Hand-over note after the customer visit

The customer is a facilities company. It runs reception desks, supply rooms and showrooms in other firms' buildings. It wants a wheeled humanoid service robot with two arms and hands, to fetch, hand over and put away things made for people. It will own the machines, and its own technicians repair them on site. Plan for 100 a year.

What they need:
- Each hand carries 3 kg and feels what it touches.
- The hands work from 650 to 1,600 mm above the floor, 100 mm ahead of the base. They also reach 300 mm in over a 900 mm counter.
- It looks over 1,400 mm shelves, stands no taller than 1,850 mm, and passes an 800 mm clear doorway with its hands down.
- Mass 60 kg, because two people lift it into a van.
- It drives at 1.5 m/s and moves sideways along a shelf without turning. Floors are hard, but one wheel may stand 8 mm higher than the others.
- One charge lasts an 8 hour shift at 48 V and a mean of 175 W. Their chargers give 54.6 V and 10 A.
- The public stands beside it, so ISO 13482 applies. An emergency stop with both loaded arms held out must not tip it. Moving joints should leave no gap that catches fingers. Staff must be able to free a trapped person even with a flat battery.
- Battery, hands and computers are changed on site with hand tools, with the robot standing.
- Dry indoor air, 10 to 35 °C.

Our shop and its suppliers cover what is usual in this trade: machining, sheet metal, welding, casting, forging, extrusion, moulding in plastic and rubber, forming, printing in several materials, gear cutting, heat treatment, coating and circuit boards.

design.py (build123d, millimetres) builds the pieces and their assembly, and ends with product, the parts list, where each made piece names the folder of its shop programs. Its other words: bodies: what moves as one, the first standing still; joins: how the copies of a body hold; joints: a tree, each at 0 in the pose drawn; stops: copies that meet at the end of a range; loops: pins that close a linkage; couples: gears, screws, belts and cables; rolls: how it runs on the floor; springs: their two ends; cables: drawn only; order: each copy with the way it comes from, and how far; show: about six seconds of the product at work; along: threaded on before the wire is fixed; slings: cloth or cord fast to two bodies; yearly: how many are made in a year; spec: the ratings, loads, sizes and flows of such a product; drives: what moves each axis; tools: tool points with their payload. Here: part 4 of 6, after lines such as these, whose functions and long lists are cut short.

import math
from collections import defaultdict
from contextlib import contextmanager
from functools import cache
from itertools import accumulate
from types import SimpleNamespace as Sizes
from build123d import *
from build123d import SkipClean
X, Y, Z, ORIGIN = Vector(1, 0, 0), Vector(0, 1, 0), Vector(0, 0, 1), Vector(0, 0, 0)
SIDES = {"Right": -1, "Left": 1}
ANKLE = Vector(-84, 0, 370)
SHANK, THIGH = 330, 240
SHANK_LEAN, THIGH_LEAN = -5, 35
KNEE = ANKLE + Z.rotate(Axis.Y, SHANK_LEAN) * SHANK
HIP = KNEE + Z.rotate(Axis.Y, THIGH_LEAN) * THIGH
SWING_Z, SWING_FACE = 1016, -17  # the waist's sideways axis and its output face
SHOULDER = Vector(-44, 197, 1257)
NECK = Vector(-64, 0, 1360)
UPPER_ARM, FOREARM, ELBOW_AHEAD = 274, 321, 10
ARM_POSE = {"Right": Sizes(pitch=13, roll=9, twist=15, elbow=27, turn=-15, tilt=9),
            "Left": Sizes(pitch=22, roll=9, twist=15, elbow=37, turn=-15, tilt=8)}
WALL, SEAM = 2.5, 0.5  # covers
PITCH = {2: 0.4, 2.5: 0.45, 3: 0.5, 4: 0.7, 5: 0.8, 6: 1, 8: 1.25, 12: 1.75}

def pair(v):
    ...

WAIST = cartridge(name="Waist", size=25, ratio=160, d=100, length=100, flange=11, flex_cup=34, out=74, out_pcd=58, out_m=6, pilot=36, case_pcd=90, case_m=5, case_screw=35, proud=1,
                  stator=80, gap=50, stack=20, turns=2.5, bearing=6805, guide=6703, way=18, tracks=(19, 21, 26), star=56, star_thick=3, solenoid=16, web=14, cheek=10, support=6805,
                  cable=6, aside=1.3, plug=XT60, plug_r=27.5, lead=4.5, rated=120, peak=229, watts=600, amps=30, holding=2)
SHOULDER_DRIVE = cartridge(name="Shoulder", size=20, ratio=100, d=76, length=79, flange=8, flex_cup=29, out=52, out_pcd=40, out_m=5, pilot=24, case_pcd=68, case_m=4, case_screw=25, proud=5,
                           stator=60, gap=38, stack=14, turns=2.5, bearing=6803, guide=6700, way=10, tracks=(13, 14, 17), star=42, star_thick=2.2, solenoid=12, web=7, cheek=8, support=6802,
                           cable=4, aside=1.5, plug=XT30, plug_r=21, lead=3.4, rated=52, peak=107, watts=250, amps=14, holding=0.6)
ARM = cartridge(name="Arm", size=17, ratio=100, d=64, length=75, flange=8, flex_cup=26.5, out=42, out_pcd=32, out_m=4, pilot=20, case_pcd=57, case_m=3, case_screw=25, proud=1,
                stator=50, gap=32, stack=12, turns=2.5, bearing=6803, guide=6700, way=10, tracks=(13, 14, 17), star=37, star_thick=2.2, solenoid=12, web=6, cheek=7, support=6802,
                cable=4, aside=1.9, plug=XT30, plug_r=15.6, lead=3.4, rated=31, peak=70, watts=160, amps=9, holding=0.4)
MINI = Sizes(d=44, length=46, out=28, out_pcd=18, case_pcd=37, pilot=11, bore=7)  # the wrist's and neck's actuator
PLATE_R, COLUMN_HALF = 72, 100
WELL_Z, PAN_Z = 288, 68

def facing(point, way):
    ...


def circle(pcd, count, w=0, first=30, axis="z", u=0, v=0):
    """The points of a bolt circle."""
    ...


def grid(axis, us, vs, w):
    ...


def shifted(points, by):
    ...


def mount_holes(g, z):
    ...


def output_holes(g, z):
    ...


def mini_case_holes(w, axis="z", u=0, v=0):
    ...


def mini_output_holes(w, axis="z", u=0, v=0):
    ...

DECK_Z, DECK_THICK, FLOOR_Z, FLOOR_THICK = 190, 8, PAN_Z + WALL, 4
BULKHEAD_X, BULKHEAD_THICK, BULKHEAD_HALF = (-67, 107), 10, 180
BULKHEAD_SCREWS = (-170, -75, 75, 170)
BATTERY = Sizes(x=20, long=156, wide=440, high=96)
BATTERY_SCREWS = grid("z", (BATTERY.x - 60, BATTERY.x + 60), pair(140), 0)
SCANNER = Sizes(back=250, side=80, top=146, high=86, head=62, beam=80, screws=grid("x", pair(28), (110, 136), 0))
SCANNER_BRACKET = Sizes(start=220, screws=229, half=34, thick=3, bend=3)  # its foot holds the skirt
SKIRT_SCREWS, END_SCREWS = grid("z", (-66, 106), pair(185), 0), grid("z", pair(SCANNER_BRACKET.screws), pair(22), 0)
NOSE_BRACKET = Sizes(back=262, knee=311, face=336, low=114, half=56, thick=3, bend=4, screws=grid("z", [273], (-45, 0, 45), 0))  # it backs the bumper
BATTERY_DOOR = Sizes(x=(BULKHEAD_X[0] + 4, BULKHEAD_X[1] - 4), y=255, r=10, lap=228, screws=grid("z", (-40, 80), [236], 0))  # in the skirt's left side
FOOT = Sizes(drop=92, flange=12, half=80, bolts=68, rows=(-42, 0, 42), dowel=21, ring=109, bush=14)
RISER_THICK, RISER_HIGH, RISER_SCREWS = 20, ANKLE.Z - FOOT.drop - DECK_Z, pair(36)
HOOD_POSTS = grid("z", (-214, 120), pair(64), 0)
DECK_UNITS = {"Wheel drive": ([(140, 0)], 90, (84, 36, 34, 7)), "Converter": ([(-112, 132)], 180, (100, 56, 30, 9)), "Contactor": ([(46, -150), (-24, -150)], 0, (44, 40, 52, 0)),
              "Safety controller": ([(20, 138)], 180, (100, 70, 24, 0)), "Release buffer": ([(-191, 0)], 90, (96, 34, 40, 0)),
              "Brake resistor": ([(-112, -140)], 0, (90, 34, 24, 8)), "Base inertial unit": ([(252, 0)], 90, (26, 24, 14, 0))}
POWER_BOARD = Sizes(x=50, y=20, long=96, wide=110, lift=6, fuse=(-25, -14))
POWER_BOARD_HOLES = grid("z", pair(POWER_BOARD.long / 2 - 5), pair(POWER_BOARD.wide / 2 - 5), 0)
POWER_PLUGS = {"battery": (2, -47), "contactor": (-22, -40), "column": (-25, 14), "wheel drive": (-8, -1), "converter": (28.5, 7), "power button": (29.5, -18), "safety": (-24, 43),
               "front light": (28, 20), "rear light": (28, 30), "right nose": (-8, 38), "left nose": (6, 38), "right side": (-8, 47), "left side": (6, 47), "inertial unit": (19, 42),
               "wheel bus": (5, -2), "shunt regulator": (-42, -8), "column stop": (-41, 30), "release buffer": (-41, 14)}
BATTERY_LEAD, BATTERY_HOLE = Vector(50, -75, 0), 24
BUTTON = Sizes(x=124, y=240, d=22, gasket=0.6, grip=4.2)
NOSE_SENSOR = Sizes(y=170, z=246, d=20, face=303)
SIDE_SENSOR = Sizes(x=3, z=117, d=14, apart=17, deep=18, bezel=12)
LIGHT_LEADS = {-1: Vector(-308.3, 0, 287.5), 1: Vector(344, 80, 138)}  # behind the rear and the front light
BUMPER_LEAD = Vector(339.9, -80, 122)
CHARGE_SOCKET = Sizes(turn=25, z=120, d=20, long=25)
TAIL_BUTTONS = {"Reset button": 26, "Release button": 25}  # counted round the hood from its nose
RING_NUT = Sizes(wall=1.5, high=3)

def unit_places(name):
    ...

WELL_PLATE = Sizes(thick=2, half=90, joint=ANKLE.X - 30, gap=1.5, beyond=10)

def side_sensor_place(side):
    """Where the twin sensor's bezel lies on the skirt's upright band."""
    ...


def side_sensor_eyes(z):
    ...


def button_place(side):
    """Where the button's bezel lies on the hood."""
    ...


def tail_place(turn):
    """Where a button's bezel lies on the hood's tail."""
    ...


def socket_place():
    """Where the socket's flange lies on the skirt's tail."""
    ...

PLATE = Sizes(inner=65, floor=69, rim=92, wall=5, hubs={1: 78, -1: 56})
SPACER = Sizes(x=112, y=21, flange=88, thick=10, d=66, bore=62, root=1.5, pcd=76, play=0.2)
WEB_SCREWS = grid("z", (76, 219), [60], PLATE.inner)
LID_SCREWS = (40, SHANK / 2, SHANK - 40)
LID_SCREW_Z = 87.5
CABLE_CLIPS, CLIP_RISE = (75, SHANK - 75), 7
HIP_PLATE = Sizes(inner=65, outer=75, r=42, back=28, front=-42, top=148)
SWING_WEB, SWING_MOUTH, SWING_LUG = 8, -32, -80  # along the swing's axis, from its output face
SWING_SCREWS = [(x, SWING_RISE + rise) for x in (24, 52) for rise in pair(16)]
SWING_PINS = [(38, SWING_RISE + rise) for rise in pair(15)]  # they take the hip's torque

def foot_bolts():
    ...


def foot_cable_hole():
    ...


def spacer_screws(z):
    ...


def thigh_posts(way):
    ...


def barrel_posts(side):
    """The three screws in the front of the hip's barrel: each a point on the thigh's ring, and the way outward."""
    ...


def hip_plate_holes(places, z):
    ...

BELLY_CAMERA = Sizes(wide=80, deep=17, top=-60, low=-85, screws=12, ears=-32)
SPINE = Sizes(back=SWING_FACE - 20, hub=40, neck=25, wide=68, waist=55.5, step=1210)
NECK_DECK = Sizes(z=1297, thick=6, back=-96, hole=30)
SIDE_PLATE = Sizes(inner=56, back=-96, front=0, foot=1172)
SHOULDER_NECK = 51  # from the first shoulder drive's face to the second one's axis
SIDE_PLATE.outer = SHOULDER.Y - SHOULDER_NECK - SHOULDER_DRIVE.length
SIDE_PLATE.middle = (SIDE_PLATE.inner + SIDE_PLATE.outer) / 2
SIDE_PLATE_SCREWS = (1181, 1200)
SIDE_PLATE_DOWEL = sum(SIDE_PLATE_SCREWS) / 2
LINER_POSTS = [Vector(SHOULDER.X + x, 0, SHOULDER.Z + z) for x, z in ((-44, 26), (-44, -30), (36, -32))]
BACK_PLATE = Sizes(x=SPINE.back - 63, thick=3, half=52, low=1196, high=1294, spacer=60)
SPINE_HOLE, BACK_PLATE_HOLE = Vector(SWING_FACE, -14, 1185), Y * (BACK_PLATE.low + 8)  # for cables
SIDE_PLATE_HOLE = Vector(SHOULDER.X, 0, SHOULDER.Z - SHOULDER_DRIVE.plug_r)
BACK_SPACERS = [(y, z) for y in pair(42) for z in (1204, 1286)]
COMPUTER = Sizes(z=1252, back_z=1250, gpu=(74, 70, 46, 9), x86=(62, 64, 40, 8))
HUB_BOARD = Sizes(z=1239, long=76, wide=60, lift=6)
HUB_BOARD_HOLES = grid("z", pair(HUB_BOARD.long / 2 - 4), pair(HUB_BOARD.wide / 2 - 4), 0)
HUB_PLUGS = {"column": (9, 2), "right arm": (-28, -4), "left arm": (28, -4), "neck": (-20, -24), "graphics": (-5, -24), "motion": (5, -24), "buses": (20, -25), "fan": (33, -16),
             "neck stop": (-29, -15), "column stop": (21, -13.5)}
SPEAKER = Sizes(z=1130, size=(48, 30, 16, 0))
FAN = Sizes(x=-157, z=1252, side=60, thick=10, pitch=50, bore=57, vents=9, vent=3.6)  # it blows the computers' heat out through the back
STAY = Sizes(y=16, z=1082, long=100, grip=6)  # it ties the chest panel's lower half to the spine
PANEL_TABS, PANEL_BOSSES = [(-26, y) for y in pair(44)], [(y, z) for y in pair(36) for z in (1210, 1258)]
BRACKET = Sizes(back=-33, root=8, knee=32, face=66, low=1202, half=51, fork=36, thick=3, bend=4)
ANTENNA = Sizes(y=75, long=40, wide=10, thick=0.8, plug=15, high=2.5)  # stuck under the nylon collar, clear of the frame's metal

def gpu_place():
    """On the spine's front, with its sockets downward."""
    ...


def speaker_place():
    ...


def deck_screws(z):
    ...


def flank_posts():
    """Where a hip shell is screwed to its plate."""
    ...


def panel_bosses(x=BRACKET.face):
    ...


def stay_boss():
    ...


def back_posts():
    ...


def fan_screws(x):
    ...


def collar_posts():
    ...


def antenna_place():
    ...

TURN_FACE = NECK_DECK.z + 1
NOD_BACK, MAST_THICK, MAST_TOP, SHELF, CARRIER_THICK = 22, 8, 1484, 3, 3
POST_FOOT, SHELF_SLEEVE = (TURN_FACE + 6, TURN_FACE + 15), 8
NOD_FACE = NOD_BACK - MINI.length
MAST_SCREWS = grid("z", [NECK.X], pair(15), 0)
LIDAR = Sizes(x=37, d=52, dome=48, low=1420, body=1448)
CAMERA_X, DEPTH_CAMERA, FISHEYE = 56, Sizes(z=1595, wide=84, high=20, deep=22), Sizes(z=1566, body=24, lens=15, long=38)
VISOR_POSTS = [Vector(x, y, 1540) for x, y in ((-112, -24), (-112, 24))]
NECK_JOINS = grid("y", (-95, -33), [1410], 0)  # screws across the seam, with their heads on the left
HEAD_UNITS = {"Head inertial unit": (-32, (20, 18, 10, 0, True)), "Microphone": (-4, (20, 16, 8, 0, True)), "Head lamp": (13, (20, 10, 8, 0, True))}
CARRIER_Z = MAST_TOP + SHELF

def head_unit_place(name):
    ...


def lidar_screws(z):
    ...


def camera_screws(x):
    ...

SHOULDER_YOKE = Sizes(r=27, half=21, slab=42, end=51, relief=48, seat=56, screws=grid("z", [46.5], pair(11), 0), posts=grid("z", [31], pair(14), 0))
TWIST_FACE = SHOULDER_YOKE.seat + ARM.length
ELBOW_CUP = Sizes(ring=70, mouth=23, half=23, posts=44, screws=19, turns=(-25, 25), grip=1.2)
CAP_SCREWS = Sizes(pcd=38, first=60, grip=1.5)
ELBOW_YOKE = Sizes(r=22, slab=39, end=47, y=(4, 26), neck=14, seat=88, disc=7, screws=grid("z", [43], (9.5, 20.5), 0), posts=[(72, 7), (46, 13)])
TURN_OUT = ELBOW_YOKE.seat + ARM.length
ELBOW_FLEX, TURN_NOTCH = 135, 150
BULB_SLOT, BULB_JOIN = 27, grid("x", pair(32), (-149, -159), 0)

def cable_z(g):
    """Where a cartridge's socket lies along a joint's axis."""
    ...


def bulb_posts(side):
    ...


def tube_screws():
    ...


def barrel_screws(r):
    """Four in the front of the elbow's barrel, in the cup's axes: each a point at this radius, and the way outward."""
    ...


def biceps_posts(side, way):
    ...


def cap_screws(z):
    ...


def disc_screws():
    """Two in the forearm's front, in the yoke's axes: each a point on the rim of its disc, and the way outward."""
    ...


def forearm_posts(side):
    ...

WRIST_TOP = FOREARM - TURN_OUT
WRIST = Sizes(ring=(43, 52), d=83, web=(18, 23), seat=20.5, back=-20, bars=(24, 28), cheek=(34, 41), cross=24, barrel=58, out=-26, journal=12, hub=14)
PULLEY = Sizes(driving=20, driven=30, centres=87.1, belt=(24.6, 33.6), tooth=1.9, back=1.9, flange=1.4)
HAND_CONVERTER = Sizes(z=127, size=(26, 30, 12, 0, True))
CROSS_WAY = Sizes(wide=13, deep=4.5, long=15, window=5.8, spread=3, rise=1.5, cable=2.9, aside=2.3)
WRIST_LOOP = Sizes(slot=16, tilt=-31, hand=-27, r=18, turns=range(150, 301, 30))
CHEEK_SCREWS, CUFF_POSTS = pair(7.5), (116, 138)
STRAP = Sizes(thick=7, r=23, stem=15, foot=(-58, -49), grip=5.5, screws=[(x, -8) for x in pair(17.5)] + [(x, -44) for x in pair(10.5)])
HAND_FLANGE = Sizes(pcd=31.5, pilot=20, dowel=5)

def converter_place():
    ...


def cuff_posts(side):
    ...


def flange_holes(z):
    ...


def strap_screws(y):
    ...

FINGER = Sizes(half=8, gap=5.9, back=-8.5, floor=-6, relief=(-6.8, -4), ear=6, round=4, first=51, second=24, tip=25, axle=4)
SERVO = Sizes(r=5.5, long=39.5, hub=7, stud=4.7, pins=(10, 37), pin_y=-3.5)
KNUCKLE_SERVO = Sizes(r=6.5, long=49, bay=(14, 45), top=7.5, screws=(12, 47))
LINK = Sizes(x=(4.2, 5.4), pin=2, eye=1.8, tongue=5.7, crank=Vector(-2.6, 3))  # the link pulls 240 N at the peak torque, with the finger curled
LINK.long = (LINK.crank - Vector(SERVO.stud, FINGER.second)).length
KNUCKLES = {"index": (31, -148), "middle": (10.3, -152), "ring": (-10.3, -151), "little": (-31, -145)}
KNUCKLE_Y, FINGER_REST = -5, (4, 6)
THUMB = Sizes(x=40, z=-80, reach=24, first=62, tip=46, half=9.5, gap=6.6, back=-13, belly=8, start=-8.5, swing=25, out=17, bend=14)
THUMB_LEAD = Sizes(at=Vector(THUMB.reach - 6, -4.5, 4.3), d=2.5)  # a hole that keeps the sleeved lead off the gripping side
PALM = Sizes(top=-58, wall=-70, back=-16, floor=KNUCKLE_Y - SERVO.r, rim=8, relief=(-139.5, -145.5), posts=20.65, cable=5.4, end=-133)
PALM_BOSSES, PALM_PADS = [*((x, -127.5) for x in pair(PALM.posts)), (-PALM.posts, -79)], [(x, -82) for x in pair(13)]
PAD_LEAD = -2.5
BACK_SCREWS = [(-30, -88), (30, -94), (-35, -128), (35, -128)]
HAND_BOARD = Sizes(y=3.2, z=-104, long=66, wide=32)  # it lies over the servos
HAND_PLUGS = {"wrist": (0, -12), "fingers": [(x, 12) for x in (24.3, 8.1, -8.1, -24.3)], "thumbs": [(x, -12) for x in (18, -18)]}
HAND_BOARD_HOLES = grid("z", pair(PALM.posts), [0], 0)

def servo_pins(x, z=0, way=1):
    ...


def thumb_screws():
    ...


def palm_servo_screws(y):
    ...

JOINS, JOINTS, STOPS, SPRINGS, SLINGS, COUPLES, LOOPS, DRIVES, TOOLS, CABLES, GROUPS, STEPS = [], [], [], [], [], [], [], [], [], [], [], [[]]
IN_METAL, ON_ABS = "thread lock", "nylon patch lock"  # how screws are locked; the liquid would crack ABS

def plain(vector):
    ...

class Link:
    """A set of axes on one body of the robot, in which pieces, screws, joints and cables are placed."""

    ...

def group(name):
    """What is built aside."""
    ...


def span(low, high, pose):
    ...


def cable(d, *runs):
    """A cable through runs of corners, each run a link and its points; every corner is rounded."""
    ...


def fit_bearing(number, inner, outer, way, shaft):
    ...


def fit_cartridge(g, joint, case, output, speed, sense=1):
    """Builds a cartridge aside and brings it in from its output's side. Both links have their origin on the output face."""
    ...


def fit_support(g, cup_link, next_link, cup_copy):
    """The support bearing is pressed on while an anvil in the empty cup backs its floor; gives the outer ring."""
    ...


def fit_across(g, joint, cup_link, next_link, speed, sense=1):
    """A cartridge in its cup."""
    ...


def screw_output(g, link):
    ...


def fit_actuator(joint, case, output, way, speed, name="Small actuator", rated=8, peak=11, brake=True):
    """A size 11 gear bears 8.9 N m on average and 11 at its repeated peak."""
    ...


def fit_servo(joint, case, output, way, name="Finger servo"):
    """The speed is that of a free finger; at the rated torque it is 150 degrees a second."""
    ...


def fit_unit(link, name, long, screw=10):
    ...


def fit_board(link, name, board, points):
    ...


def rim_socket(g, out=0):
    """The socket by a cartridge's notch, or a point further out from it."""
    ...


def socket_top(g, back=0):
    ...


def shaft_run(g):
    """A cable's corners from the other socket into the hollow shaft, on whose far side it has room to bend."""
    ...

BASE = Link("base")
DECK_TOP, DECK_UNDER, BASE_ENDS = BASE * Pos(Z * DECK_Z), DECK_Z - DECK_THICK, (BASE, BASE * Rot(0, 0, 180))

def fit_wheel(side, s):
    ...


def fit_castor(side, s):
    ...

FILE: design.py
def fit_base():
    BASE.put("Floor plate", place=Pos(Z * FLOOR_Z))
    BASE.step([BASE.copy("Bulkhead", Pos(x, 0, FLOOR_Z + FLOOR_THICK)) for x in BULKHEAD_X], Z)
    BASE.put("Battery", Z, place=Pos(BATTERY.x, 0, FLOOR_Z + FLOOR_THICK))
    BASE.screws(6, 16, grid("z", BULKHEAD_X, BULKHEAD_SCREWS, FLOOR_Z) + shifted(BATTERY_SCREWS, Z * FLOOR_Z), Z)
    with group("deck") as deck:
        plate = BASE.put("Deck", place=Pos(Z * DECK_UNDER))
        DECK_TOP.bush(BATTERY_HOLE, DECK_THICK, BATTERY_LEAD, Z, plate)
        BASE.step([BASE.copy("Riser", Pos(ANKLE.X + x, 0, DECK_Z)) for x in pair(FOOT.bolts)], Z)
        BASE.screws(8, 25, grid("z", (ANKLE.X - FOOT.bolts, ANKLE.X + FOOT.bolts), RISER_SCREWS, DECK_UNDER), Z)
        DECK_TOP.several("Hood post", HOOD_POSTS, Z, Z)
        BASE.screws(6, 20, shifted(HOOD_POSTS, Z * DECK_UNDER), Z)
        BASE.put("Nose bracket", -Z)
        BASE.screws(6, 10, shifted(NOSE_BRACKET.screws, Z * (DECK_UNDER - NOSE_BRACKET.thick)), Z)
        for end in BASE_ENDS:
            end.put("Scanner bracket", -Z)
            end.screws(4, 10, shifted(END_SCREWS[2:], Z * (DECK_UNDER - SCANNER_BRACKET.thick)), Z)
            end.put("Safety scanner", X * 1, Z * -150)
            end.screws(5, 10, shifted(SCANNER.screws, X * (SCANNER.back - SCANNER_BRACKET.thick)), X)
        for side, s in SIDES.items():
            fit_wheel(side, s)
            fit_castor(side, s)
    BASE.step(deck, Z)
    BASE.screws(6, 20, grid("z", BULKHEAD_X, BULKHEAD_SCREWS, DECK_Z), -Z)
    for name, (_, _, size) in DECK_UNITS.items():
        for place in unit_places(name):
            fit_unit(BASE * place, name, size[0])
    fit_board(DECK_TOP * Pos(POWER_BOARD.x, POWER_BOARD.y), "Power board", POWER_BOARD, POWER_BOARD_HOLES)
    for k, x in enumerate(pair(FOOT.bolts)):
        BASE.pins(8, 20, [(ANKLE.X + x, FOOT.dowel, DECK_Z + RISER_HIGH + 8)], -Z, f"Riser-{k + 1}", "Dowel")
    with group("skirt") as built:
        skirt = BASE.put("Skirt")
        BASE.put("Bumper", X, glue=skirt)
        (BASE * side_sensor_place(-1)).put("Side sensor", Z, glue=skirt)
        socket = BASE * socket_place()
        socket.put("Charge socket", Z)
        socket.put("Socket nut", -Z, place=Pos(Z * (-WALL - RING_NUT.high)))
    BASE.step(built, -Z)
    BASE.screws(4, 8, BASE.washers(4, shifted(SKIRT_SCREWS + END_SCREWS, Z * PAN_Z), Z), Z, ON_ABS)
    with group("battery door") as built:
        door = BASE.put("Battery door")
        (BASE * side_sensor_place(1)).put("Side sensor", Z, glue=door)
    BASE.step(built, Y)
    BASE.tapping(9.5, shifted(BATTERY_DOOR.screws, Z * PAN_Z), Z)
    with group("hood") as built:
        hood = BASE.put("Hood")
        for side in SIDES:
            BASE.put(f"{side} hood brace", -Z, glue=hood)
        BASE.put("Front light", X, glue=hood)
        BASE.put("Rear light", -X, glue=hood)
        for name, s in (("Stop button", -1), ("Power button", 1)):
            button = BASE * button_place(s)
            button.put(name, Z, glue=hood)  # bedded in sealant, as the wall is curved
            BASE.step([button.copy("Button nut", Pos(Z * (-BUTTON.grip - RING_NUT.high)))], button.way(Z * -27), Z * -220)
            BASE.put("Nose sensor", X, place=facing((NOSE_SENSOR.face, s * NOSE_SENSOR.y, NOSE_SENSOR.z), X), glue=hood)
        for name, turn in TAIL_BUTTONS.items():
            button = BASE * tail_place(turn)
            button.put(name, Z)
            button.put("Button nut", -Z, place=Pos(Z * (-WALL - RING_NUT.high)))
    BASE.step(built, Z)


def close_base():
    """Until now the hood lifts, so that the column's cable can be plugged in."""
    BASE.put("Front well plate", Z * 7, X * 130, Z * 60, place=Pos(Z * WELL_Z))
    BASE.put("Rear well plate", Z * 12, Vector(-30, 0, 20), X * -150, place=Pos(Z * WELL_Z))
    BASE.screws(4, 12, shifted(HOOD_POSTS, Z * (WELL_Z + WELL_PLATE.thick)), -Z, ON_ABS)


# ---------------------------------------------------------------- column and chest
FOOT_LINK = BASE.axes(ANKLE, -Y, -Z)
SHANK_LINK = Link("shank").axes(ANKLE, -Y, KNEE - ANKLE)
THIGH_LINK = Link("thigh").axes(KNEE, -Y, HIP - KNEE)
PELVIS, CHEST = Link("pelvis"), Link("chest")
HIP_LINK, SWING_LINK = PELVIS.axes(HIP, -Y, Z), PELVIS.axes((SWING_FACE, 0, SWING_Z), -X, -Y)
KNEE_END, HIP_END = SHANK_LINK * Pos(X * SHANK), THIGH_LINK * Pos(X * THIGH) * Rot(0, 0, 180)
BACK_LINK = CHEST.axes(X * BACK_PLATE.x, X, Y)
HUB_LINK, MOTION_LINK = BACK_LINK * Pos(0, HUB_BOARD.z, BACK_PLATE.thick), BACK_LINK.axes(Y * COMPUTER.back_z, -Z, X)


def fit_column():
    g, shank, thigh = WAIST, SHANK_LINK, THIGH_LINK
    with group("foot") as built:
        foot = FOOT_LINK.put("Column foot")
        FOOT_LINK.bush(FOOT.bush, FOOT.flange, foot_cable_hole(), X, foot)
        ankle_ring = fit_support(g, FOOT_LINK, shank, foot)
        fit_across(g, "ankle", FOOT_LINK, shank, 60, -1)
        tray = shank.put("Shank drive plate", Z)
        screw_output(g, shank)
        for x in CABLE_CLIPS:
            shank.put("Cable clip", Z, place=Pos(x, 0, PLATE.floor), glue=tray)
    BASE.step(built, Z)
    FOOT_LINK.screws(8, 25, foot_bolts(), X)
    with group("thigh") as built:
        beam = thigh.put("Thigh")
        knee_ring = fit_support(g, thigh, KNEE_END, beam)
        hip_ring = fit_support(g, HIP_END, HIP_LINK, beam)
        fit_across(g, "knee", thigh, KNEE_END, 60)
        fit_across(g, "hip", HIP_END, HIP_LINK, 60, -1)
        for end, turn in (("Rear", 0), ("Front", 180)):
            half = thigh * Rot(turn, 0, 0)
            half.put(f"{end} thigh cover", Y)
            half.screws(4, 8, shifted(thigh_posts(1), Y * 3), -Y)
        for point, way in barrel_posts(-1):
            thigh.screws(3, 8, [point + way * 3], -way)
    thigh.step(built, -Z)
    screw_output(g, KNEE_END)
    shank.put("Shank spacer", -Z, place=Pos(SPACER.x, SPACER.y))
    shank.screws(6, 14, spacer_screws(PLATE.floor), -Z)
    shank.put("Shank web", -Z)
    shank.tapping(13, shifted(WEB_SCREWS, Z * (PLATE.floor - PLATE.inner)), -Z)
    plate = shank.put("Shank bearing plate", Z * -8, X * 500, glue=ankle_ring)
    shank.screws(6, 14, spacer_screws(-PLATE.floor), Z)
    for turn in (0, 180):
        lid = shank * Rot(turn, 0, 0)
        lid.put("Shank lid", Z * 8.6, X * 500)
        for way in pair(1):
            lid.tapping(9.5, grid("y", LID_SCREWS, [LID_SCREW_Z], way * (PLATE_R - 2.6)), Y * -way)
    hip_plate_copy = HIP_LINK.put("Hip drive plate", Z)
    screw_output(g, HIP_LINK)
    with group("swing") as built:
        SWING_LINK.put("Swing cup")
        fit_cartridge(g, "swing", SWING_LINK, CHEST.axes((SWING_FACE, 0, SWING_Z), -X, Z), 60, -1)
        SWING_LINK.screws(5, 12, mount_holes(g, -g.length - 3), Z)
        camera = SWING_LINK.axes(Z * (-g.length - SWING_WEB), -Z, -X)
        camera.put("Belly camera", Z)
        camera.screws(3, 8, grid("z", pair(BELLY_CAMERA.screws), [BELLY_CAMERA.ears], 1.5), -Z)
    PELVIS.step(built, Y)
    HIP_LINK.screws(6, 12, hip_plate_holes(SWING_SCREWS, HIP_PLATE.outer - 6), -Z)
    HIP_LINK.pins(8, 20, hip_plate_holes(SWING_PINS, HIP_PLATE.outer), -Z, hip_plate_copy)
    HIP_LINK.put("Hip bearing plate", -Z, glue=hip_ring)
    HIP_LINK.screws(6, 12, hip_plate_holes(SWING_SCREWS, 6 - HIP_PLATE.outer), Z)
    JOINS.append([knee_ring, plate, "glue"])
    BASE.hinge("ankle", shank, -Z, span(-76, 24, SHANK_LEAN))
    shank.hinge("knee", thigh, -Z, span(-15, 145, THIGH_LEAN - SHANK_LEAN))
    thigh.hinge("hip", HIP_LINK, -Z, span(-100, 30, -THIGH_LEAN))
    PELVIS.hinge("swing", CHEST, X, pair(30), Z * SWING_Z)


def fit_chest():
    spine = CHEST.put("Spine", -X)
    CHEST.bush(12, 6, SPINE_HOLE - X * 6, -X, spine)
    CHEST.screws(6, 14, circle(WAIST.out_pcd, 6, SWING_FACE - 4, 0, "x", 0, SWING_Z), X)
    for side, s in SIDES.items():
        shell = PELVIS.put(f"{side} hip shell", Y * s)
        PELVIS.screws(3, 10, [Vector(p.X - 3, -s * p.Y, p.Z) for p in flank_posts()], X)
        flank = PELVIS.put(f"{side} flank", Y * s, glue=shell)  # below the hip's axis only
        JOINS.extend([flank, f"{cover}-1", "glue"] for cover in (f"{side} rib cover", "Back cover", "Chest panel"))
        SLINGS.append([flank, PELVIS.body, CHEST.body])
    JOINS.append(["Right flank-1", "Left flank-1", "glue"])
    fit_unit(CHEST * gpu_place(), "Graphics computer", COMPUTER.gpu[0], 8)
    fit_unit(CHEST * speaker_place(), "Speaker", SPEAKER.size[0], 8)
    CHEST.several("Standoff", [(SPINE.back, y, z) for y, z in BACK_SPACERS], -X, -X)
    with group("back plate") as built:
        plate = BACK_LINK.put("Back plate")
        BACK_LINK.bush(9, BACK_PLATE.thick, BACK_PLATE_HOLE, -Z, plate)
        fit_board(HUB_LINK, "Hub board", HUB_BOARD, HUB_BOARD_HOLES)
        fit_unit(MOTION_LINK, "Motion computer", COMPUTER.x86[0], 6)
    CHEST.step(built, -X)
    CHEST.screws(4, 10, [(BACK_PLATE.x, y, z) for y, z in BACK_SPACERS], X)

def close_chest():
    with group("chest panel") as built:
        panel = CHEST.put("Chest panel")
        CHEST.put("Insert M3", -X, place=facing(stay_boss(), -X), press=panel)
        CHEST.put("Panel stay", -X, place=facing(stay_boss(), -X))
        CHEST.put("Panel bracket", -X)
        CHEST.tapping(13, panel_bosses(BRACKET.face - BRACKET.thick), X)
    CHEST.step(built, X)
    CHEST.screws(3, 8, [(x, y, NECK_DECK.z + NECK_DECK.thick + BRACKET.thick) for x, y in PANEL_TABS], -Z)
    CHEST.screws(3, 12, [(SWING_FACE - STAY.grip, STAY.y, STAY.z)], X)
    with group("back cover") as built:
        CHEST.put("Back cover")
        CHEST.put("Fan", X, place=Plane((FAN.x, 0, FAN.z), x_dir=Y, z_dir=X).location)
        CHEST.tapping(16, fan_screws(FAN.x + FAN.thick), -X)
    CHEST.step(built, -X)
    CHEST.screws(3, 6, shifted(back_posts(), X * -2.5), X, ON_ABS)
    with group("collar") as built:
        collar = CHEST.put("Collar")
        CHEST.put("Antenna", -Z, place=antenna_place(), glue=collar)
    CHEST.step(built, Z)
    CHEST.screws(3, 8, shifted(collar_posts(), Z * 3), -Z)


TURN_LINK, HEAD_LINK = Link("neck"), Link("head")


def fit_head():
    top = NECK_DECK.z + NECK_DECK.thick
    turn, nod = CHEST * Pos(NECK.X, 0, TURN_FACE), TURN_LINK.axes((NECK.X, NOD_FACE, NECK.Z), -Y)
    with group("neck") as built:
        CHEST.put("Neck deck")
        fit_actuator("neck turn", turn, turn.on("neck"), -Z, 180)
        CHEST.screws(3, 8, mini_case_holes(NECK_DECK.z + 3, "z", NECK.X), -Z)
        post = TURN_LINK.put("Neck post", Z)
        TURN_LINK.bush(MINI.bore, 16, Vector(NECK.X, 0, POST_FOOT[1]), Z, post)
        turn.on("neck").screws(3, 10, mini_output_holes(5), -Z)
        fit_actuator("neck nod", nod, nod.on("head"), Z, 180)
        nod.screws(3, 10, mini_case_holes(-MINI.length - 5), Z)
        HEAD_LINK.put("Neck mast", -Y)
        nod.on("head").screws(3, 10, mini_output_holes(5), -Z)
    CHEST.step(built, Z * 25, X * -9, Z * 120)
    CHEST.screws(4, 12, deck_screws(top), -Z)
    close_chest()
    with group("head shell") as built:
        for side, s in SIDES.items():
            HEAD_LINK.put(f"{side} head shell", Y * s)
        HEAD_LINK.tapping(9.5, shifted(NECK_JOINS, Y * 3), -Y)
    HEAD_LINK.step(built, Z)
    HEAD_LINK.several("Shelf sleeve", shifted(MAST_SCREWS, Z * MAST_TOP), Z, Z)
    with group("sensors") as built:
        HEAD_LINK.put("Sensor carrier")
        HEAD_LINK.put("Lidar", -Z, place=Pos(LIDAR.x, 0, LIDAR.low))
        HEAD_LINK.screws(3, 8, lidar_screws(CARRIER_Z + CARRIER_THICK), -Z)
        HEAD_LINK.put("Depth camera", X, place=Pos(CAMERA_X, 0, DEPTH_CAMERA.z))
        HEAD_LINK.put("Fisheye camera", X, place=Pos(CAMERA_X, 0, FISHEYE.z))
        HEAD_LINK.screws(3, 8, camera_screws(CAMERA_X - CARRIER_THICK), X)
        for name, (_, size) in HEAD_UNITS.items():
            fit_unit(HEAD_LINK * head_unit_place(name), name, size[0], 6)
    HEAD_LINK.step(built, Z)
    HEAD_LINK.screws(4, 12, shifted(MAST_SCREWS, Z * (CARRIER_Z + CARRIER_THICK)), -Z)
    with group("visor") as built:
        visor = HEAD_LINK.put("Visor")
        for side, s in SIDES.items():
            HEAD_LINK.put(f"{side} light guide", -Z, glue=visor)
    HEAD_LINK.step(built, X * 8, Vector(12, 0, 1.6), Vector(12, 0, 6), Vector(250, 0, 250))
    HEAD_LINK.step([HEAD_LINK.copy("Tapping screw 9.5", facing(p - Z * 3, -Z)) for p in VISOR_POSTS], Z * -100, X * -120)
    CHEST.hinge("neck turn", TURN_LINK, Z, pair(90), NECK)
    TURN_LINK.hinge("neck nod", HEAD_LINK, Y, pair(35), NECK)


# ---------------------------------------------------------------- hands
BESIDE = -4.95  # where a lead passes a joint: between the servo's nose and an ear, inside the phalanx


def fit_pad(link, name, y, z, onto):
    return link.put(name, Y, place=Pos(0, y, z), glue=onto)


def fit_finger(name, knuckle):
    """A finger with its two servos. The link crosses from a stud on the second servo to a crank on the tip."""
    f = FINGER
    first = (knuckle * Rot(FINGER_REST[0], 0, 0)).on(f"{name} first")
    middle = first * Pos(Z * -f.first)
    second = (middle * Rot(FINGER_REST[1], 0, 0)).on(f"{name} second")
    stud, joint = Vector(SERVO.stud, 0), Vector(0, -f.second).rotate(Axis.Z, FINGER_REST[1])
    apart, arm = stud - joint, LINK.crank.length
    opening = math.degrees(math.acos((apart.length ** 2 + arm ** 2 - LINK.long ** 2) / (2 * apart.length * arm)))
    crank = joint + apart.normalized().rotate(Axis.Z, opening) * arm
    bend = math.degrees(math.atan2((crank - joint).Y, (crank - joint).X) - math.atan2(LINK.crank.Y, LINK.crank.X))
    tip = (middle * Pos(0, joint.X, joint.Y) * Rot(bend, 0, 0)).on(f"{name} tip")
    link = middle.axes((LINK.x[0], SERVO.stud, 0), X, (0, (crank - stud).X, (crank - stud).Y)).on(f"{name} link")
    with group(f"{name} tip") as end:
        piece = tip.put("Fingertip")
        tip.pins(LINK.pin, 8, [(LINK.x[1] + 0.2, LINK.crank.X, LINK.crank.Y)], -X, piece)
        fit_pad(tip, "Fingertip pad", 1, -8.5, piece)
    with group(name) as built:
        _, output = fit_servo(second.body, middle, second, X)
        link.put("Finger link", Z)
        tip.step(end, -X)
        phalanx = second.put("Second phalanx", Z * 7, Y * -40)
        second.axle(output, phalanx)
        second.pins(2, 16, [(f.half, 0, -f.second)], -X, phalanx)
        phalanx = first.put("First phalanx", -Y)
        middle.pins(2, 16, servo_pins(f.half), -X, phalanx)
        fit_pad(first, "Finger pad", f.ear, -8, phalanx)
        _, output = fit_servo(first.body, knuckle, first, Z, "Knuckle servo")
        first.axle(output, phalanx)
    knuckle.step(built, Y)
    knuckle.hinge(first.body, first, X, span(0, 90, FINGER_REST[0]))
    first.hinge(second.body, second, X, span(0, 90, FINGER_REST[1]))
    second.hinge(tip.body, tip, X)
    first.hinge(link.body, link, Z)
    LOOPS.append({"between": [link.body, tip.body], "at": plain(link.point((LINK.long, 0, 0.6))), "axis": plain(link.way(Z))})
    cable(1.6, (knuckle, (BESIDE, 4, 7), (BESIDE, 4.7, 2.5)), (first, (BESIDE, 4.7, -3), (BESIDE, 3.2, -8), (-3.5, 2.5, SERVO.long - f.first)))
    cable(0.8, (first, (3, 3, SERVO.long - f.first), (3, 3, -9), (3, f.ear, -9)))
    cable(0.8, (middle, (BESIDE, 3, 7), (BESIDE, 4.6, 2)), (second, (BESIDE, 4.6, -14), (BESIDE, 5.9, 4 - f.second), (BESIDE, 5.9, -1.5 - f.second)), (tip, (BESIDE, 4.4, -8.5)))


def fit_thumb(name, hand, m):
    f, t = FINGER, THUMB
    root = hand * Pos(m * t.x, KNUCKLE_Y, t.z)
    base = (root * Rot(0, 0, 90 - m * (90 - t.swing))).on(f"{name} base")
    swing, lift = base.axes(ORIGIN, X, Z), base.axes(X * t.reach, Z, Y)
    first = (lift * Rot(-t.out, 0, 0)).on(f"{name} first")
    knuckle, servo = first * Pos(Z * -t.first), root.axes(ORIGIN, X * -m, Z * m)
    tip = (knuckle * Rot(t.bend, 0, 0)).on(f"{name} tip")
    with group(f"{name} tip") as end:
        piece = tip.put("Thumb tip")
        outer = fit_servo(tip.body, tip * Rot(0, 180, 0), knuckle * Rot(0, 180, 0), Y)[1]
        tip.pins(2, 16, servo_pins(f.half, 0, -1), -X, piece)
        fit_pad(tip, "Thumb tip pad", f.ear, -14, piece)
    with group(name) as built:
        phalanx = first.put("Thumb phalanx")
        inner = fit_servo(first.body, first * Rot(0, 180, 0), lift, Y, "Knuckle servo")[1]
        first.screws(2, 6, thumb_screws(), Y)
        fit_pad(first, "Thumb pad", t.belly, -16, phalanx)
        tip.step(end, -Z)
        knuckle.axle(outer, phalanx)
        piece = base.put("Thumb base", -X)
        lift.axle(inner, piece)
        swing.axle(fit_servo(base.body, servo, swing, Z, "Knuckle servo")[1], piece)
    hand.step(built, Y)
    hand.hinge(base.body, base, Z * m, span(0, 90, t.swing))
    base.hinge(first.body, first, -X, span(-10, 70, t.out))
    first.hinge(tip.body, tip, X, span(0, 80, t.bend))
    _, y, z = THUMB_LEAD.at
    bow = [(-6.5, -6, -BESIDE), (0, -9.5, -BESIDE)][0 if m > 0 else 1:]  # slack for swing and lift; the right thumb's lead passes outside the swing, the left one's inside
    cable(1.6, (servo, (-m * BESIDE, -m * 2.5, 7)), (base, *bow, (6.5, y, z), (15, y, z), (18.5, BESIDE, 4.2), (28.8, BESIDE, 5.4)), (first, (BESIDE, -3.5, -7)))
    tail = -KNUCKLE_SERVO.long
    cable(1.2, (first, (-BESIDE, 2, tail), (-BESIDE, 4.5, 5 - t.first)), (tip, (-BESIDE, 4.6, -2), (-BESIDE, 3, -7)))
    cable(0.8, (first, (3, 3.5, tail), (3, 3.5, tail - 3), (3, 9, tail - 3), (3, 9, tail + 3)))
    cable(0.8, (tip, (0, SERVO.r, -9), (0, 8.2, -9), (0, 8.2, -14)))


def fit_hand(side, hand, m):
    name, p = side.lower(), PALM
    with group(f"{name} hand") as built:
        palm = hand.put(f"{side} palm")
        hand.put("Cable bush 7x14", Z * -16, Y * 60, place=facing((0, p.cable, p.wall), -Z), press=palm)
        board, plug = hand.axes((0, HAND_BOARD.y, HAND_BOARD.z), Y), lambda u, v, out: (u, v + math.copysign(3.4 + out, v), 2.7)
        for (finger, (x, z)), (u, v) in zip(KNUCKLES.items(), HAND_PLUGS["fingers"]):
            fit_finger(f"{name} {finger}", hand * Pos(m * x, KNUCKLE_Y, z))
            cable(1.6, (board, plug(m * u, v, 0), plug(m * u, v, 2.5)), (hand, (m * (x - math.copysign(2, x)), KNUCKLE_Y + KNUCKLE_SERVO.top, -128)))
        fit_thumb(f"{name} thumb", hand, m)
        hand.screws(2, 6, [Vector(m * q.X, q.Y, q.Z) for q in palm_servo_screws(p.floor - 3)], Y)
        board.put("Hand board", Z)
        board.screws(2, 6, shifted(HAND_BOARD_HOLES, Z * 1.6), -Z)
        cover = hand.put(f"{side} palm cover", Y)
        hand.screws(2, 6, [(m * x, p.rim + 1.5, z) for x, z in PALM_BOSSES], -Y)
        for x, z in PALM_PADS:
            hand.put("Palm pad", Y, place=Pos(x, p.rim + 3.5, z), glue=cover)
        hand.put(f"{side} hand back", -Y)
        hand.screws(2, 6, [(m * x, p.back - 1, z) for x, z in BACK_SCREWS], Y)
        hand.pins(HAND_FLANGE.dowel, 12, [(m * HAND_FLANGE.pcd / 2, 0, p.top + 6)], -Z, palm, "Dowel")
        hand.put("Wrist strap", Z)
        hand.screws(5, 12, flange_holes(STRAP.foot[0] + STRAP.grip), -Z)
    u, v = HAND_PLUGS["thumbs"][0]
    cable(1.6, (board, plug(m * u, v, 0), plug(m * u, v, 3.5)), (hand, (m * u, KNUCKLE_Y + KNUCKLE_SERVO.top, THUMB.z + 2)))
    for x, z in PALM_PADS:
        cable(0.8, (board, plug(-m * (u + 1), v, 0)), (hand, (-m * (u + 1), 3.6, z + PAD_LEAD), (x, 3.6, z + PAD_LEAD), (x, p.rim + 3.5, z + PAD_LEAD)))
    TOOLS.append({"on": f"{side} palm-1", "at": plain(hand.point((0, 30, -115))), "payload_kg": 3})
    return built


# ---------------------------------------------------------------- arms; the left one is made of the same pieces, turned half round
def arm_links(side):
    s, pose, name = SIDES[side], ARM_POSE[side], side.lower()
    flip = Rot(0, 0, 90 + 90 * s)
    pitch = Link(f"{name} shoulder", Pos(SHOULDER.X, s * SHOULDER.Y, SHOULDER.Z) * Rot(0, pose.pitch, 0))
    roll = (pitch * Rot(s * pose.roll, 0, 0)).on(f"{name} upper arm")
    twist = (roll * Rot(0, 0, -s * pose.twist)).on(f"{name} biceps")
    bend = twist * Pos(ELBOW_AHEAD, 0, -UPPER_ARM)
    elbow = (bend * Rot(0, -pose.elbow, 0)).on(f"{name} forearm")
    turn = (elbow * Pos(-ELBOW_AHEAD, 0, -FOREARM) * Rot(0, 0, -s * pose.turn)).on(f"{name} wrist")
    a = Sizes(pitch=pitch, roll=roll, twist=twist, elbow=elbow, turn=turn, bulb=roll * flip, wrist=turn * flip, cross=(turn * flip).on(f"{name} cross"),
              hand=(turn * Rot(0, -pose.tilt, 0) * flip).on(f"{name} hand"), cup=(pitch * flip).axes(ORIGIN, X, Y), yoke=(roll * flip).axes(ORIGIN, X, -Z),
              tube=twist.axes(Z * -TWIST_FACE, -Z), elbow_cup=bend.axes(ORIGIN, Y, Z), elbow_yoke=elbow.axes(ORIGIN, Y, -Z))
    a.pitch_case = CHEST.axes((SHOULDER.X, s * (SHOULDER.Y - SHOULDER_NECK), SHOULDER.Z), Y * s, -Z)
    a.twist_case = a.yoke.axes(X * TWIST_FACE, X, Z)
    a.turn_case = a.elbow_yoke.axes((TURN_OUT, ELBOW_AHEAD, 0), X, Y.rotate(Axis.X, TURN_NOTCH))
    return a


def fit_forearm(side, a):
    g, w, name, wrist, cross = ARM, WRIST, side.lower(), a.wrist, a.cross
    hand = fit_hand(side, a.hand, -SIDES[side])
    flex, tilt = wrist.axes((w.web[0] + 1, 0, PULLEY.centres), X, Y), cross.axes(Y * w.out, -Y)
    pulley = (wrist * Pos(Z * PULLEY.centres)).on(f"{name} pulley")
    with group(f"{name} cross") as crossed:
        piece = cross.put("Wrist cross")
        fit_actuator(f"{name} wrist tilt", tilt, a.hand.axes(Y * w.out, -Y), Z, 200)
        tilt.screws(3, 8, mini_case_holes(-MINI.length - 3), Z)
        driven = cross.put("Driven pulley", X, glue=piece)
        rings = [fit_bearing(6801, *(link * facing(X * way * w.cheek[0], X * way) for link in (cross, wrist)), Z, piece)[1] for way in pair(1)]
    with group(f"{name} forearm") as built:
        a.elbow_yoke.put("Elbow yoke")
        fit_cartridge(g, f"{name} forearm turn", a.turn_case, wrist.axes(Z * WRIST_TOP, -Z), 200, SIDES[side])
        a.turn_case.screws(3, 12, mount_holes(g, -g.length - 5), Z)
        frame = wrist.put("Wrist frame", -Z)
        wrist.put("Cable bush 10x8", Z * -10, X * -60, place=facing(Z * (WRIST_TOP - 6), -Z), press=frame)
        wrist.screws(4, 12, output_holes(g, WRIST_TOP - 6), Z)
        fit_actuator(f"{name} wrist flex", flex, flex.on(pulley.body), -Z, 200)
        flex.screws(3, 10, flex.washers(3, mini_case_holes(w.seat - w.web[0] - 1), -Z), -Z)
        fit_unit(wrist * converter_place(), "Hand converter", HAND_CONVERTER.size[0], 8)
        cross.step(crossed, -Z)
        belt = wrist.put("Belt", X)
        driving = pulley.put("Driving pulley", X)
        pulley.screws(3, 16, mini_output_holes(w.web[0] + 10.5, "x"), -X)
        for turn, ring in zip((180, 0), rings):
            cheek = wrist * Rot(0, 0, turn)
            piece = cheek.put("Wrist cheek", X, glue=ring)
            if cheek.way(X).X > 0:
                cheek.put("Wrist dome", X, place=facing(X * w.cheek[1], X), glue=piece)
            cheek.screws(4, 10, grid("x", CHEEK_SCREWS, [sum(w.ring) / 2], w.cheek[0] + 3), -X)
        a.hand.step(hand, -Y)
        a.hand.screws(3, 10, mini_output_holes(w.out - 4, "y"), Y)
        a.hand.put("Wrist cap", -Y)
        a.hand.screws(2, 6, strap_screws(w.out - STRAP.thick - 1), Y)
        for half, s in SIDES.items():
            wrist.put(f"{half} cuff", Y * s)
            wrist.screws(3, 8, shifted(cuff_posts(s), X * 3), -X)
    wrist.hinge(pulley.body, pulley, X)
    COUPLES.append({"follows": pulley.body, "drive": f"{name} wrist flex", "between": [driving, driven], "belt": belt})
    return built


def fit_upper_arm(side, a):
    g, name, forearm = ARM, side.lower(), fit_forearm(side, a)
    with group(f"{name} elbow") as elbow:
        ring = fit_support(g, a.elbow_cup, a.elbow_yoke, a.elbow_cup.put("Elbow cup"))
        fit_across(g, f"{name} elbow", a.elbow_cup, a.elbow_yoke, 180, -1)
    with group(f"{name} upper arm") as built:
        a.yoke.put("Shoulder yoke")
        fit_cartridge(g, f"{name} arm twist", a.twist_case, a.tube, 180, SIDES[side])
        a.twist_case.screws(3, 12, mount_holes(g, -g.length - 5), Z)
        a.tube.put("Arm tube", Z)
        a.tube.screws(4, 12, output_holes(g, 6), -Z)
        a.tube.step(elbow, Z)
        for p in tube_screws():
            a.tube.several(f"Flat screw M4x10, {IN_METAL}", [p], Vector(p.X, p.Y).normalized(), Vector(p.X, p.Y))
        for half, s in SIDES.items():
            a.twist.put(f"{half} biceps cover", Y * s)
        for way in pair(1):
            a.twist.screws(3, 8, shifted(biceps_posts(-1, way) + biceps_posts(1, way), X * 3 * way), X * -way)
        for point, way in barrel_screws(ELBOW_CUP.ring / 2 + ELBOW_CUP.grip):
            a.elbow_cup.screws(2, 4, [point], -way)
        a.elbow_yoke.step(forearm, Z * (g.out_dowel / 2 + 1), X * 500)
        screw_output(g, a.elbow_yoke)
        a.elbow_yoke.put("Elbow cheek", -Z, glue=ring)
        a.elbow_yoke.screws(3, 10, shifted(ELBOW_YOKE.screws, Z * (-g.half - 4)), Z)
        for half, s in SIDES.items():
            a.elbow.put(f"{half} forearm cover", Y * s)
        a.elbow.screws(3, 10, shifted(forearm_posts(-1) + forearm_posts(1), X * -3), X)
        for way in pair(1):
            a.elbow_yoke.screws(2, 6, cap_screws(way * (g.half + g.cheek + CAP_SCREWS.grip)), Z * -way)
        for point, way in disc_screws():
            a.elbow_yoke.screws(2, 6, [point + way * 2], -way)
    return built


def fit_arm(side):
    g, s, pose, name, a = SHOULDER_DRIVE, SIDES[side], ARM_POSE[side], side.lower(), arm_links(side)
    upper_arm = fit_upper_arm(side, a)
    with group(f"{name} socket") as socket:
        cover = CHEST.put(f"{side} shoulder cover")
        CHEST.put(f"{side} socket liner", Y * -s, glue=cover)
        CHEST.put(f"{side} rib cover", Y * s, glue=cover)
    with group(f"{name} shoulder cup") as supported:
        piece = a.cup.put("Shoulder cup")
        ring = fit_support(g, a.cup, a.yoke, piece)
    with group(f"{name} arm") as built:
        plate = CHEST.put(f"{side} shoulder plate")
        CHEST.bush(12, 6, SIDE_PLATE_HOLE + Y * s * SIDE_PLATE.inner, Y * -s, plate)
        fit_cartridge(g, f"{name} shoulder pitch", a.pitch_case, a.cup.axes(X * SHOULDER_NECK, -X, Z), 150, s)
        a.pitch_case.screws(4, 12, mount_holes(g, -g.length - 3), Z)
        CHEST.step(socket, Y * s)
        CHEST.tapping(19, shifted(LINER_POSTS, Y * s * SIDE_PLATE.inner), Y * s)
        a.cup.step(supported, -X)
        a.cup.screws(5, 14, circle(g.out_pcd, 6, SHOULDER_NECK - 7, 0, "x"), X)
        fit_across(g, f"{name} shoulder roll", a.cup, a.yoke, 150, -1)
        _, band = a.yoke.step([*upper_arm, a.cup.copy("Shoulder band")], Z)  # the band lies in the yoke's relief, and slides onto the cup with it
        JOINS.append([band, piece, "glue"])
        screw_output(g, a.yoke)
        a.yoke.put("Shoulder cheek", -Z, glue=ring)
        a.yoke.screws(4, 12, shifted(SHOULDER_YOKE.screws, Z * (-g.half - 4)), Z)
        for half, way in (("Drive", 1), ("Bearing", -1)):
            a.bulb.put(f"{half} bulb", X * way)
            a.bulb.screws(3, 10, shifted(bulb_posts(way), X * 3 * way), X * -way)
        a.bulb.tapping(9.5, shifted(BULB_JOIN, X * 3), -X)
    CHEST.step(built, Y * s)
    CHEST.pins(4, 20, [(SPINE.back + 10, s * SIDE_PLATE.middle, SIDE_PLATE_DOWEL)], -X, plate, "Dowel")
    CHEST.screws(5, 25, grid("x", [s * SIDE_PLATE.middle], SIDE_PLATE_SCREWS, SPINE.back + 14), -X)
    CHEST.hinge(f"{name} shoulder pitch", a.pitch, Y, span(-170, 170, pose.pitch))
    a.pitch.hinge(f"{name} shoulder roll", a.roll, X * s, span(-15, 150, pose.roll))
    a.roll.hinge(f"{name} arm twist", a.twist, Z * -s, span(-170, 170, pose.twist))
    a.twist.hinge(f"{name} elbow", a.elbow, -Y, span(0, ELBOW_FLEX, pose.elbow))
    a.elbow.hinge(f"{name} forearm turn", a.turn, Z * -s, span(-170, 170, pose.turn))
    a.turn.hinge(f"{name} wrist flex", a.cross, X, pair(60))
    a.cross.hinge(f"{name} wrist tilt", a.hand, Y * s, span(-45, 45, pose.tilt))
    wire_arm(a, s)


# ---------------------------------------------------------------- cables
def wrist_loop(a, x, end):
    """Runs from the frame's slot round the cross's trunnion, in the plane x; the loop's radius changes evenly to its end."""
    o = WRIST_LOOP
    corners = [X * x + Y.rotate(Axis.X, turn) * (o.r + (end - o.r) * k / (len(o.turns) - 1)) for k, turn in enumerate(o.turns)]
    return (a.wrist, (x, o.slot, WRIST.ring[1] + 2), (x, o.slot, WRIST.ring[0] - 4)), (a.cross, *corners)


def wire_arm(a, s):
    g, face = SHOULDER_DRIVE, Pos(Z * SHOULDER_DRIVE.half)
    cable(4, hub_plug("left arm" if s > 0 else "right arm", 27), (a.pitch_case, socket_top(g, 26), socket_top(g)))
    cable(4, (a.pitch_case, *shaft_run(g)), (a.cup, (41.4, 0, 0), (41.4, 0, cable_z(g))), (a.cup * face, rim_socket(g)))
    cable(4, (a.cup * face, *shaft_run(g)), (a.yoke, (-1, 0, 46), (TWIST_FACE + ARM.plug_z, 0, 46)), (a.twist_case, rim_socket(ARM)))
    g, face = ARM, Pos(Z * ARM.half)
    cable(4, (a.twist_case, *shaft_run(g)), (a.tube, (0, 0, 50)), (a.elbow_cup, (42, 0, -8), (34.4, 0, cable_z(g))), (a.elbow_cup * face, rim_socket(g)))
    cable(4, (a.elbow_cup * face, *shaft_run(g)), (a.elbow_yoke, (-1, 0, 44), (44, -1, 44), (66, -6.5, 10)), (a.turn_case, socket_top(g)))
    o, z, socket = WRIST_LOOP, HAND_CONVERTER.z, WRIST.web[0] - HAND_CONVERTER.size[2] - 3
    cable(4, (a.turn_case, *shaft_run(g)), (a.wrist, (0, 0, z + 22), (socket + 0.9, -3, z + 12), (socket + 0.9, -3, z + 1.5)))
    cable(3, (a.wrist, (socket, 4, z), (-10, 4, z), (-10, 4, PULLEY.centres + MINI.d / 2 - 0.4)))
    cable(3, (a.wrist, (WRIST.web[0] + 1 - MINI.length, 8, PULLEY.centres), (-37.3, 8, PULLEY.centres - 2)), *wrist_loop(a, o.tilt, o.r),
          (a.cross, (o.tilt, 13, 0), (0.3 - MINI.d / 2, 13, 0)))
    behind, groove = WRIST.web[0] - MINI.length - 1.5, WRIST.out + MINI.length + CROSS_WAY.cable
    cable(3, (a.wrist, (socket, 7.2, z), (behind, o.slot, z), (behind, o.slot, PULLEY.centres - MINI.d / 2)), *wrist_loop(a, o.hand, o.r + 3),
          (a.cross, (o.hand, groove, 0), (CROSS_WAY.aside, groove, 0)),
          (a.hand, (0, -29.5, 0), (0, -29.5, -36), (0, PALM.cable, -52), (0, PALM.cable + 0.5, HAND_BOARD.z - HAND_PLUGS["wrist"][1] + 3.4)))


def power_plug(name, top, rise):
    """A cable's corners from a plug of the power board straight up."""
    return DECK_TOP * Pos(POWER_BOARD.x, POWER_BOARD.y, POWER_BOARD.lift + 1.6), (*POWER_PLUGS[name], top), (*POWER_PLUGS[name], rise)


def hub_plug(name, rise):
    return HUB_LINK, (*HUB_PLUGS[name], 17), (*HUB_PLUGS[name], rise)


def unit_socket(link, size, along, out, *rise):
    """A cable's corners from a bought unit's row of sockets: out from it, and then up."""
    face, z = size[1] / 2 + 3, size[2] / 4 + 1.5
    return link, (along, face, z), (along, face + out, z), *((along, face + out, up) for up in rise)


def deck_socket(name, along, out, *rise, copy=0):
    return unit_socket(BASE * unit_places(name)[copy], DECK_UNITS[name][2], along, out, *rise)


def into(link, *points):
    """The same run, entered from its far end."""
    return link, *points[::-1]

def wire_base():
    safety = lambda along, rise: deck_socket("Safety controller", along, 13, rise)
    cable(6, power_plug("battery", 14, 42.4), (BASE, BATTERY_LEAD + Z * 240, BATTERY_LEAD + Z * 180.5))
    cable(4, power_plug("contactor", 14, 48), into(*deck_socket("Contactor", -2, 26, 55)))
    cable(4, deck_socket("Contactor", -11, 15), into(*deck_socket("Contactor", 11, 15, copy=1)))
    cable(4, deck_socket("Contactor", -4, 26, 48, copy=1), into(*power_plug("contactor", 14, 42)))
    cable(4, power_plug("shunt regulator", 12, 30), (DECK_TOP, (8, -70, 30), (-112, -78, 36)), into(*deck_socket("Brake resistor", 0, 15, 36)))
    cable(3, power_plug("release buffer", 8, 26), (DECK_TOP, (4, 62, 22), (-150, 68, 14), (-226, 80, 34)), into(*deck_socket("Release buffer", 24, 14, 34)))
    cable(3, deck_socket("Release buffer", 10, 24), (BASE, (-262, 50, 225)), (BASE * tail_place(TAIL_BUTTONS["Release button"]), Z * -50, Z * -30))
    cable(5, power_plug("wheel drive", 14, 52), into(*deck_socket("Wheel drive", 0, 19, 56)))
    cable(3, power_plug("wheel bus", 8, 40), into(*deck_socket("Wheel drive", 8, 23, 46)))
    cable(4, power_plug("converter", 12, 38), (DECK_TOP, (60, 80, 44)), into(*deck_socket("Converter", -12, 19, 35)))
    cable(3, power_plug("safety", 8, 30), into(*safety(-12, 36)))
    for copy, (along, x) in enumerate(((10, 6), (3, 1))):  # coil and mirror contact
        cable(2, safety(20 - x, 28), (DECK_TOP, (x, -84, 28)), into(*deck_socket("Contactor", along, 34, copy=copy)))
    cable(2, safety(-30, 30), (DECK_TOP, (100, 89, 30)), into(*deck_socket("Wheel drive", 15, 19, 30)))
    cable(3, safety(-22, 58), (BASE, (150, 20, 252), (248, -80, 236), (248, -80, 150), (320, BUMPER_LEAD.Y, BUMPER_LEAD.Z), BUMPER_LEAD + X * 0.3))
    cable(3, safety(29, 44), (BASE, (-185, 89, 234), (-215, 20, 234)), (BASE * tail_place(TAIL_BUTTONS["Reset button"]), Z * -55, Z * -30))
    cable(3, power_plug("inertial unit", 8, 46), into(*deck_socket("Base inertial unit", 0, 18, 52)))
    cable(4, (BASE * socket_place(), Vector(0, 0, -CHARGE_SOCKET.long)), (BASE, (-250, 62, 120), (-130, 30, 120), (BATTERY.x - BATTERY.long / 2, 30, 120)))
    cable(2, safety(8, 52), (BASE, (-100, 92, 236), (-195, 100, 222), (-205, 92, 172), (-285, 68, 150)), (BASE * socket_place(), *(Vector(0, 6, -CHARGE_SOCKET.long - by) for by in (10, 0))))  # pilot contacts
    top = SCANNER.top
    cable(4, safety(-16, 68), (BASE, (130, 30, 262), (196, 4, 250), (186, 0, 168), (215, -48, 160), (270, -56, 130), (270, -SCANNER.side / 2, top - 16)))
    cable(4, safety(2, 62), (BASE, (-100, 82, 250), (-182, 112, 232), (-186, 100, 168), (-240, 62, 160), (-270, 58, 130), (-270, SCANNER.side / 2, top - 16)))
    cable(3, power_plug("front light", 8, 58), (BASE, (150, 40, 258), (248, 80, 236), (248, 80, 160), (320, *tuple(LIGHT_LEADS[1])[1:]), LIGHT_LEADS[1]))
    cable(3, power_plug("rear light", 8, 52), (BASE, (50, 92, 250), (-185, 92, 240), (-215, 20, 240), (-270, 20, 250), (-290, 0, LIGHT_LEADS[-1].Z), LIGHT_LEADS[-1]))
    for side, s in SIDES.items():
        cable(3, power_plug("power button", 8, 66) if s > 0 else safety(-4, 76), (BASE, (BUTTON.x + 4, s * (BUTTON.y - 70), 250), (BUTTON.x + 4, s * (BUTTON.y - 30), 250)), (BASE * button_place(s), Z * -42, Z * -30))
        cable(3, power_plug(f"{side.lower()} nose", 8, 62), (BASE, (150, s * 40, 256), (250, s * (NOSE_SENSOR.y - 30), 252), (NOSE_SENSOR.face - 30, s * NOSE_SENSOR.y, NOSE_SENSOR.z)))
        cable(3, power_plug(f"{side.lower()} side", 8, 70), (BASE, (50, s * 190, 262), (30, s * 258, 205)), (BASE * side_sensor_place(s), *(side_sensor_eyes(-SIDE_SENSOR.deep - by)[1] for by in (22, 0))))


def wire_body():
    g, face, knee = WAIST, Pos(Z * WAIST.half), THIGH_LINK * Pos(Z * WAIST.half)
    wire_base()
    to_ankle = (DECK_TOP, (4, 68, 50), (ANKLE.X, 66, 40), (ANKLE.X, 38, 55)), (FOOT_LINK * face, rim_socket(g, 50), rim_socket(g))
    cable(6, power_plug("column", 14, 42), *to_ankle)
    cable(2, power_plug("column stop", 8, 44), *to_ankle)  # these cores run in the bundle's braid
    cable(6, (FOOT_LINK * face, *shaft_run(g)), (SHANK_LINK, *grid("z", (0, SHANK), [0], PLATE.floor + CLIP_RISE)), (knee, *shaft_run(g)[::-1]))
    cable(6, (knee, rim_socket(g)), (HIP_END * face, rim_socket(g)))
    cable(6, (HIP_END * face, *shaft_run(g)), (HIP_LINK, (0, 0, 70), (32, -55.4, 70)), (PELVIS, (78.4, -68, SWING_Z)), (SWING_LINK, rim_socket(g)))
    to_swing = (CHEST, (-52, 12, 1195), (-31, 0, 1170), (-31, 0, SWING_Z)), (SWING_LINK, *shaft_run(g)[::-1])
    cable(6, hub_plug("column", 45), *to_swing)
    cable(2, hub_plug("column stop", 45), *to_swing)  # likewise
    wire_chest()
    wire_head()


def from_gpu(along, dy, dz, back):
    """Runs from a socket of the graphics computer down and through the spine's hole, at a place in it, as far back as x."""
    way = SPINE_HOLE + Vector(0, dy, dz)
    return unit_socket(CHEST * gpu_place(), COMPUTER.gpu, along, 7), (CHEST, (-4, way.Y, way.Z), (back, way.Y, way.Z))


def up_the_neck(u, v):
    """Runs at a place in the neck's hollow shaft, and on round the back of the nod actuator."""
    x = NECK.X + u
    return (CHEST, (x, v, TURN_FACE - 70)), (TURN_LINK, (x, v, TURN_FACE + 25 + u), (x - 31, v, TURN_FACE + 25 + u))


def wire_chest():
    motion = lambda along, out: into(*unit_socket(MOTION_LINK, COMPUTER.x86, along, out))
    under = lambda name: (HUB_LINK, (HUB_PLUGS[name][0], -53, 31))
    cable(3, *from_gpu(22, -2.6, -1.8, -56), into(*hub_plug("graphics", 41)))
    cable(3, *from_gpu(16, 0.6, -3, -70), motion(-13, 33))  # Ethernet
    cable(3, hub_plug("motion", 31), under("motion"), motion(5, 29))
    cable(4, hub_plug("buses", 31), under("buses"), motion(16, 29))
    for by in pair(1):
        (u, v), z = HUB_PLUGS["fan"], BACK_PLATE_HOLE.Y + by
        cable(1.2, (HUB_LINK, (u, v + by, 17), (u, v + by, 31)), (CHEST, (-66, u, z), (-78, by, z), (-148, by, z), (FAN.x + 6, by, FAN.z - FAN.side / 2)))
    cable(2, unit_socket(CHEST * gpu_place(), COMPUTER.gpu, -20, 12), (CHEST, (6, -28, 1170)), into(*unit_socket(CHEST * speaker_place(), SPEAKER.size, 0, 10)))
    cable(1.2, unit_socket(CHEST * gpu_place(), COMPUTER.gpu, -23, 7), (CHEST, (8, 58, 1207), (8, 58, 1320)),
          (CHEST * antenna_place(), *((ANTENNA.plug + out, 0, ANTENNA.high - 0.8) for out in (14, 1.5))))
    cable(1.2, *from_gpu(10, -2.8, 2.2, -35), (CHEST, (-35, -3.4, 1165), (-35, -3.4, SWING_Z + 1)), (SWING_LINK, (5, 0, -70), (5, 0, -114), (34, -54, -114), (34, -54, -99), (34, BELLY_CAMERA.top, -99)))


def wire_head():
    top, x = CARRIER_Z + CARRIER_THICK, NECK.X
    lid = lambda name, y, rise: (HEAD_LINK, *((HEAD_UNITS[name][0], y, top + z) for z in (HEAD_UNITS[name][1][2] + 3, rise)))
    loop = lambda u, v: ((TURN_LINK, (x - 31 + u, v, NECK.Z + 16)), (HEAD_LINK, (x + 16 + u, v, NECK.Z + 48)))  # slack for the nod
    shelf = lambda u, v: (HEAD_LINK, (-92 + u, v, MAST_TOP - 22), (-92 + u, v, MAST_TOP + 36))
    cable(3, hub_plug("neck", 31), (CHEST, (x, -12, TURN_FACE - 62), (x, -12, TURN_FACE - MINI.length)))
    cable(2, hub_plug("neck stop", 27), (CHEST, (x - 5, -14, TURN_FACE - 58), (x - 5, -14, TURN_FACE - MINI.length)))
    cable(2, hub_plug("neck", 26), *up_the_neck(1.4, 0), (TURN_LINK, (x - 29.6, 0, NECK.Z), (x - MINI.d / 2, 0, NECK.Z)))
    cable(2, *from_gpu(-2, 3.4, 0, x), *up_the_neck(-0.7, 1.2), *loop(-0.7, 1.2), (HEAD_LINK, (-30, 1.2, 1465), (LIDAR.x - LIDAR.d / 2, 1.2, 1465)))
    cable(2, *from_gpu(-8, 2.2, 2.6, x), *up_the_neck(-0.7, -1.2), *loop(-0.7, -1.2), shelf(-0.7, -1.2), into(*lid("Microphone", 0, 36)))
    cable(1.2, *from_gpu(6, -0.2, 0.6, x), *up_the_neck(1, 1.75), *loop(1, 1.75), shelf(1, 1.75), (HEAD_LINK, (40, 32, DEPTH_CAMERA.z), (CAMERA_X, 32, DEPTH_CAMERA.z)))
    cable(1.2, *from_gpu(2, -0.6, 3.4, x), *up_the_neck(1, -1.75), *loop(1, -1.75), shelf(1, -1.75),
          (HEAD_LINK, (40, -30, FISHEYE.z), (CAMERA_X + 7, -30, FISHEYE.z), (CAMERA_X + 7, -FISHEYE.body / 2, FISHEYE.z)))
    for name, y in (("Head inertial unit", 5), ("Head lamp", -5)):
        cable(2, lid("Microphone", y, 22), into(*lid(name, y, 22)))


# ================================================================ the product
ALLOY, HARD_ALLOY, PLATE_ALLOY, SHAFT_STEEL, NYLON, BOOT_RUBBER = "aluminium 6061-T6", "aluminium 7075-T6", "aluminium 5052-H32", "steel C45", "PA12", "rubber EPDM"
SILVER, GREY, SOFT_DARK, BLACK, GLOSS, WHITE = "#b4b4b4 paint", "#9a9a9a paint", "#3c3c3c plastic", "#1c1c1c paint", "#050505 paint", "#ececec paint"
BLACK_ANODISED, GREY_ANODISED, LIGHT, BOARD = "#1e1e1e anodised aluminium", "#9a9a9a anodised aluminium", "#f4faff plastic", "green plastic"
STEERING = "hollow-shaft steering actuator 48 V 100 W with planetary gearbox 50:1, slewing bearing, encoder and drive"
HUB_MOTOR = "hub motor 6.5 inch 48 V 250 W with encoder, spring-applied parking brake 4 N m and solid tyre"
SWIVEL_CASTOR = "spring-loaded swivel castor 140 mm, 80 kg, 220 N preload, 10 mm travel"
ACTUATOR = "servo actuator 48 V 60 W with strain wave gear size 11, 100:1, encoders, drive with safe stop input (SS1), and spring-applied brake 0.1 N m with release input"
KNUCKLE_SERVO_UNIT = "worm-gear finger servo 24 V 12 W with 12 mm brushless motor, 1100:1, Hall encoder and driver"
FINGER_SERVO = "worm-gear finger servo 24 V 6 W with 10 mm coreless motor, 700:1, Hall encoder and driver"


def made(folder, material, finish="aluminium"):
    return {"folder": folder, "material": material, "finish": finish}


def bought(name, grams, tapped_holes=(), finish="black plastic"):
    return {"bought": name, "grams": grams, "finish": finish} | ({"threads": list(tapped_holes)} if tapped_holes else {})


def threads(points, way, m, depth):
    return [{"male": False, "d": m, "pitch": PITCH[m], "from": plain(p), "to": plain(p + way * depth)} for p in points]


def fine_thread(d, male, length):
    return [{"male": male, "d": d, "pitch": 1, "from": [0, 0, 0], "to": [0, 0, length]}]
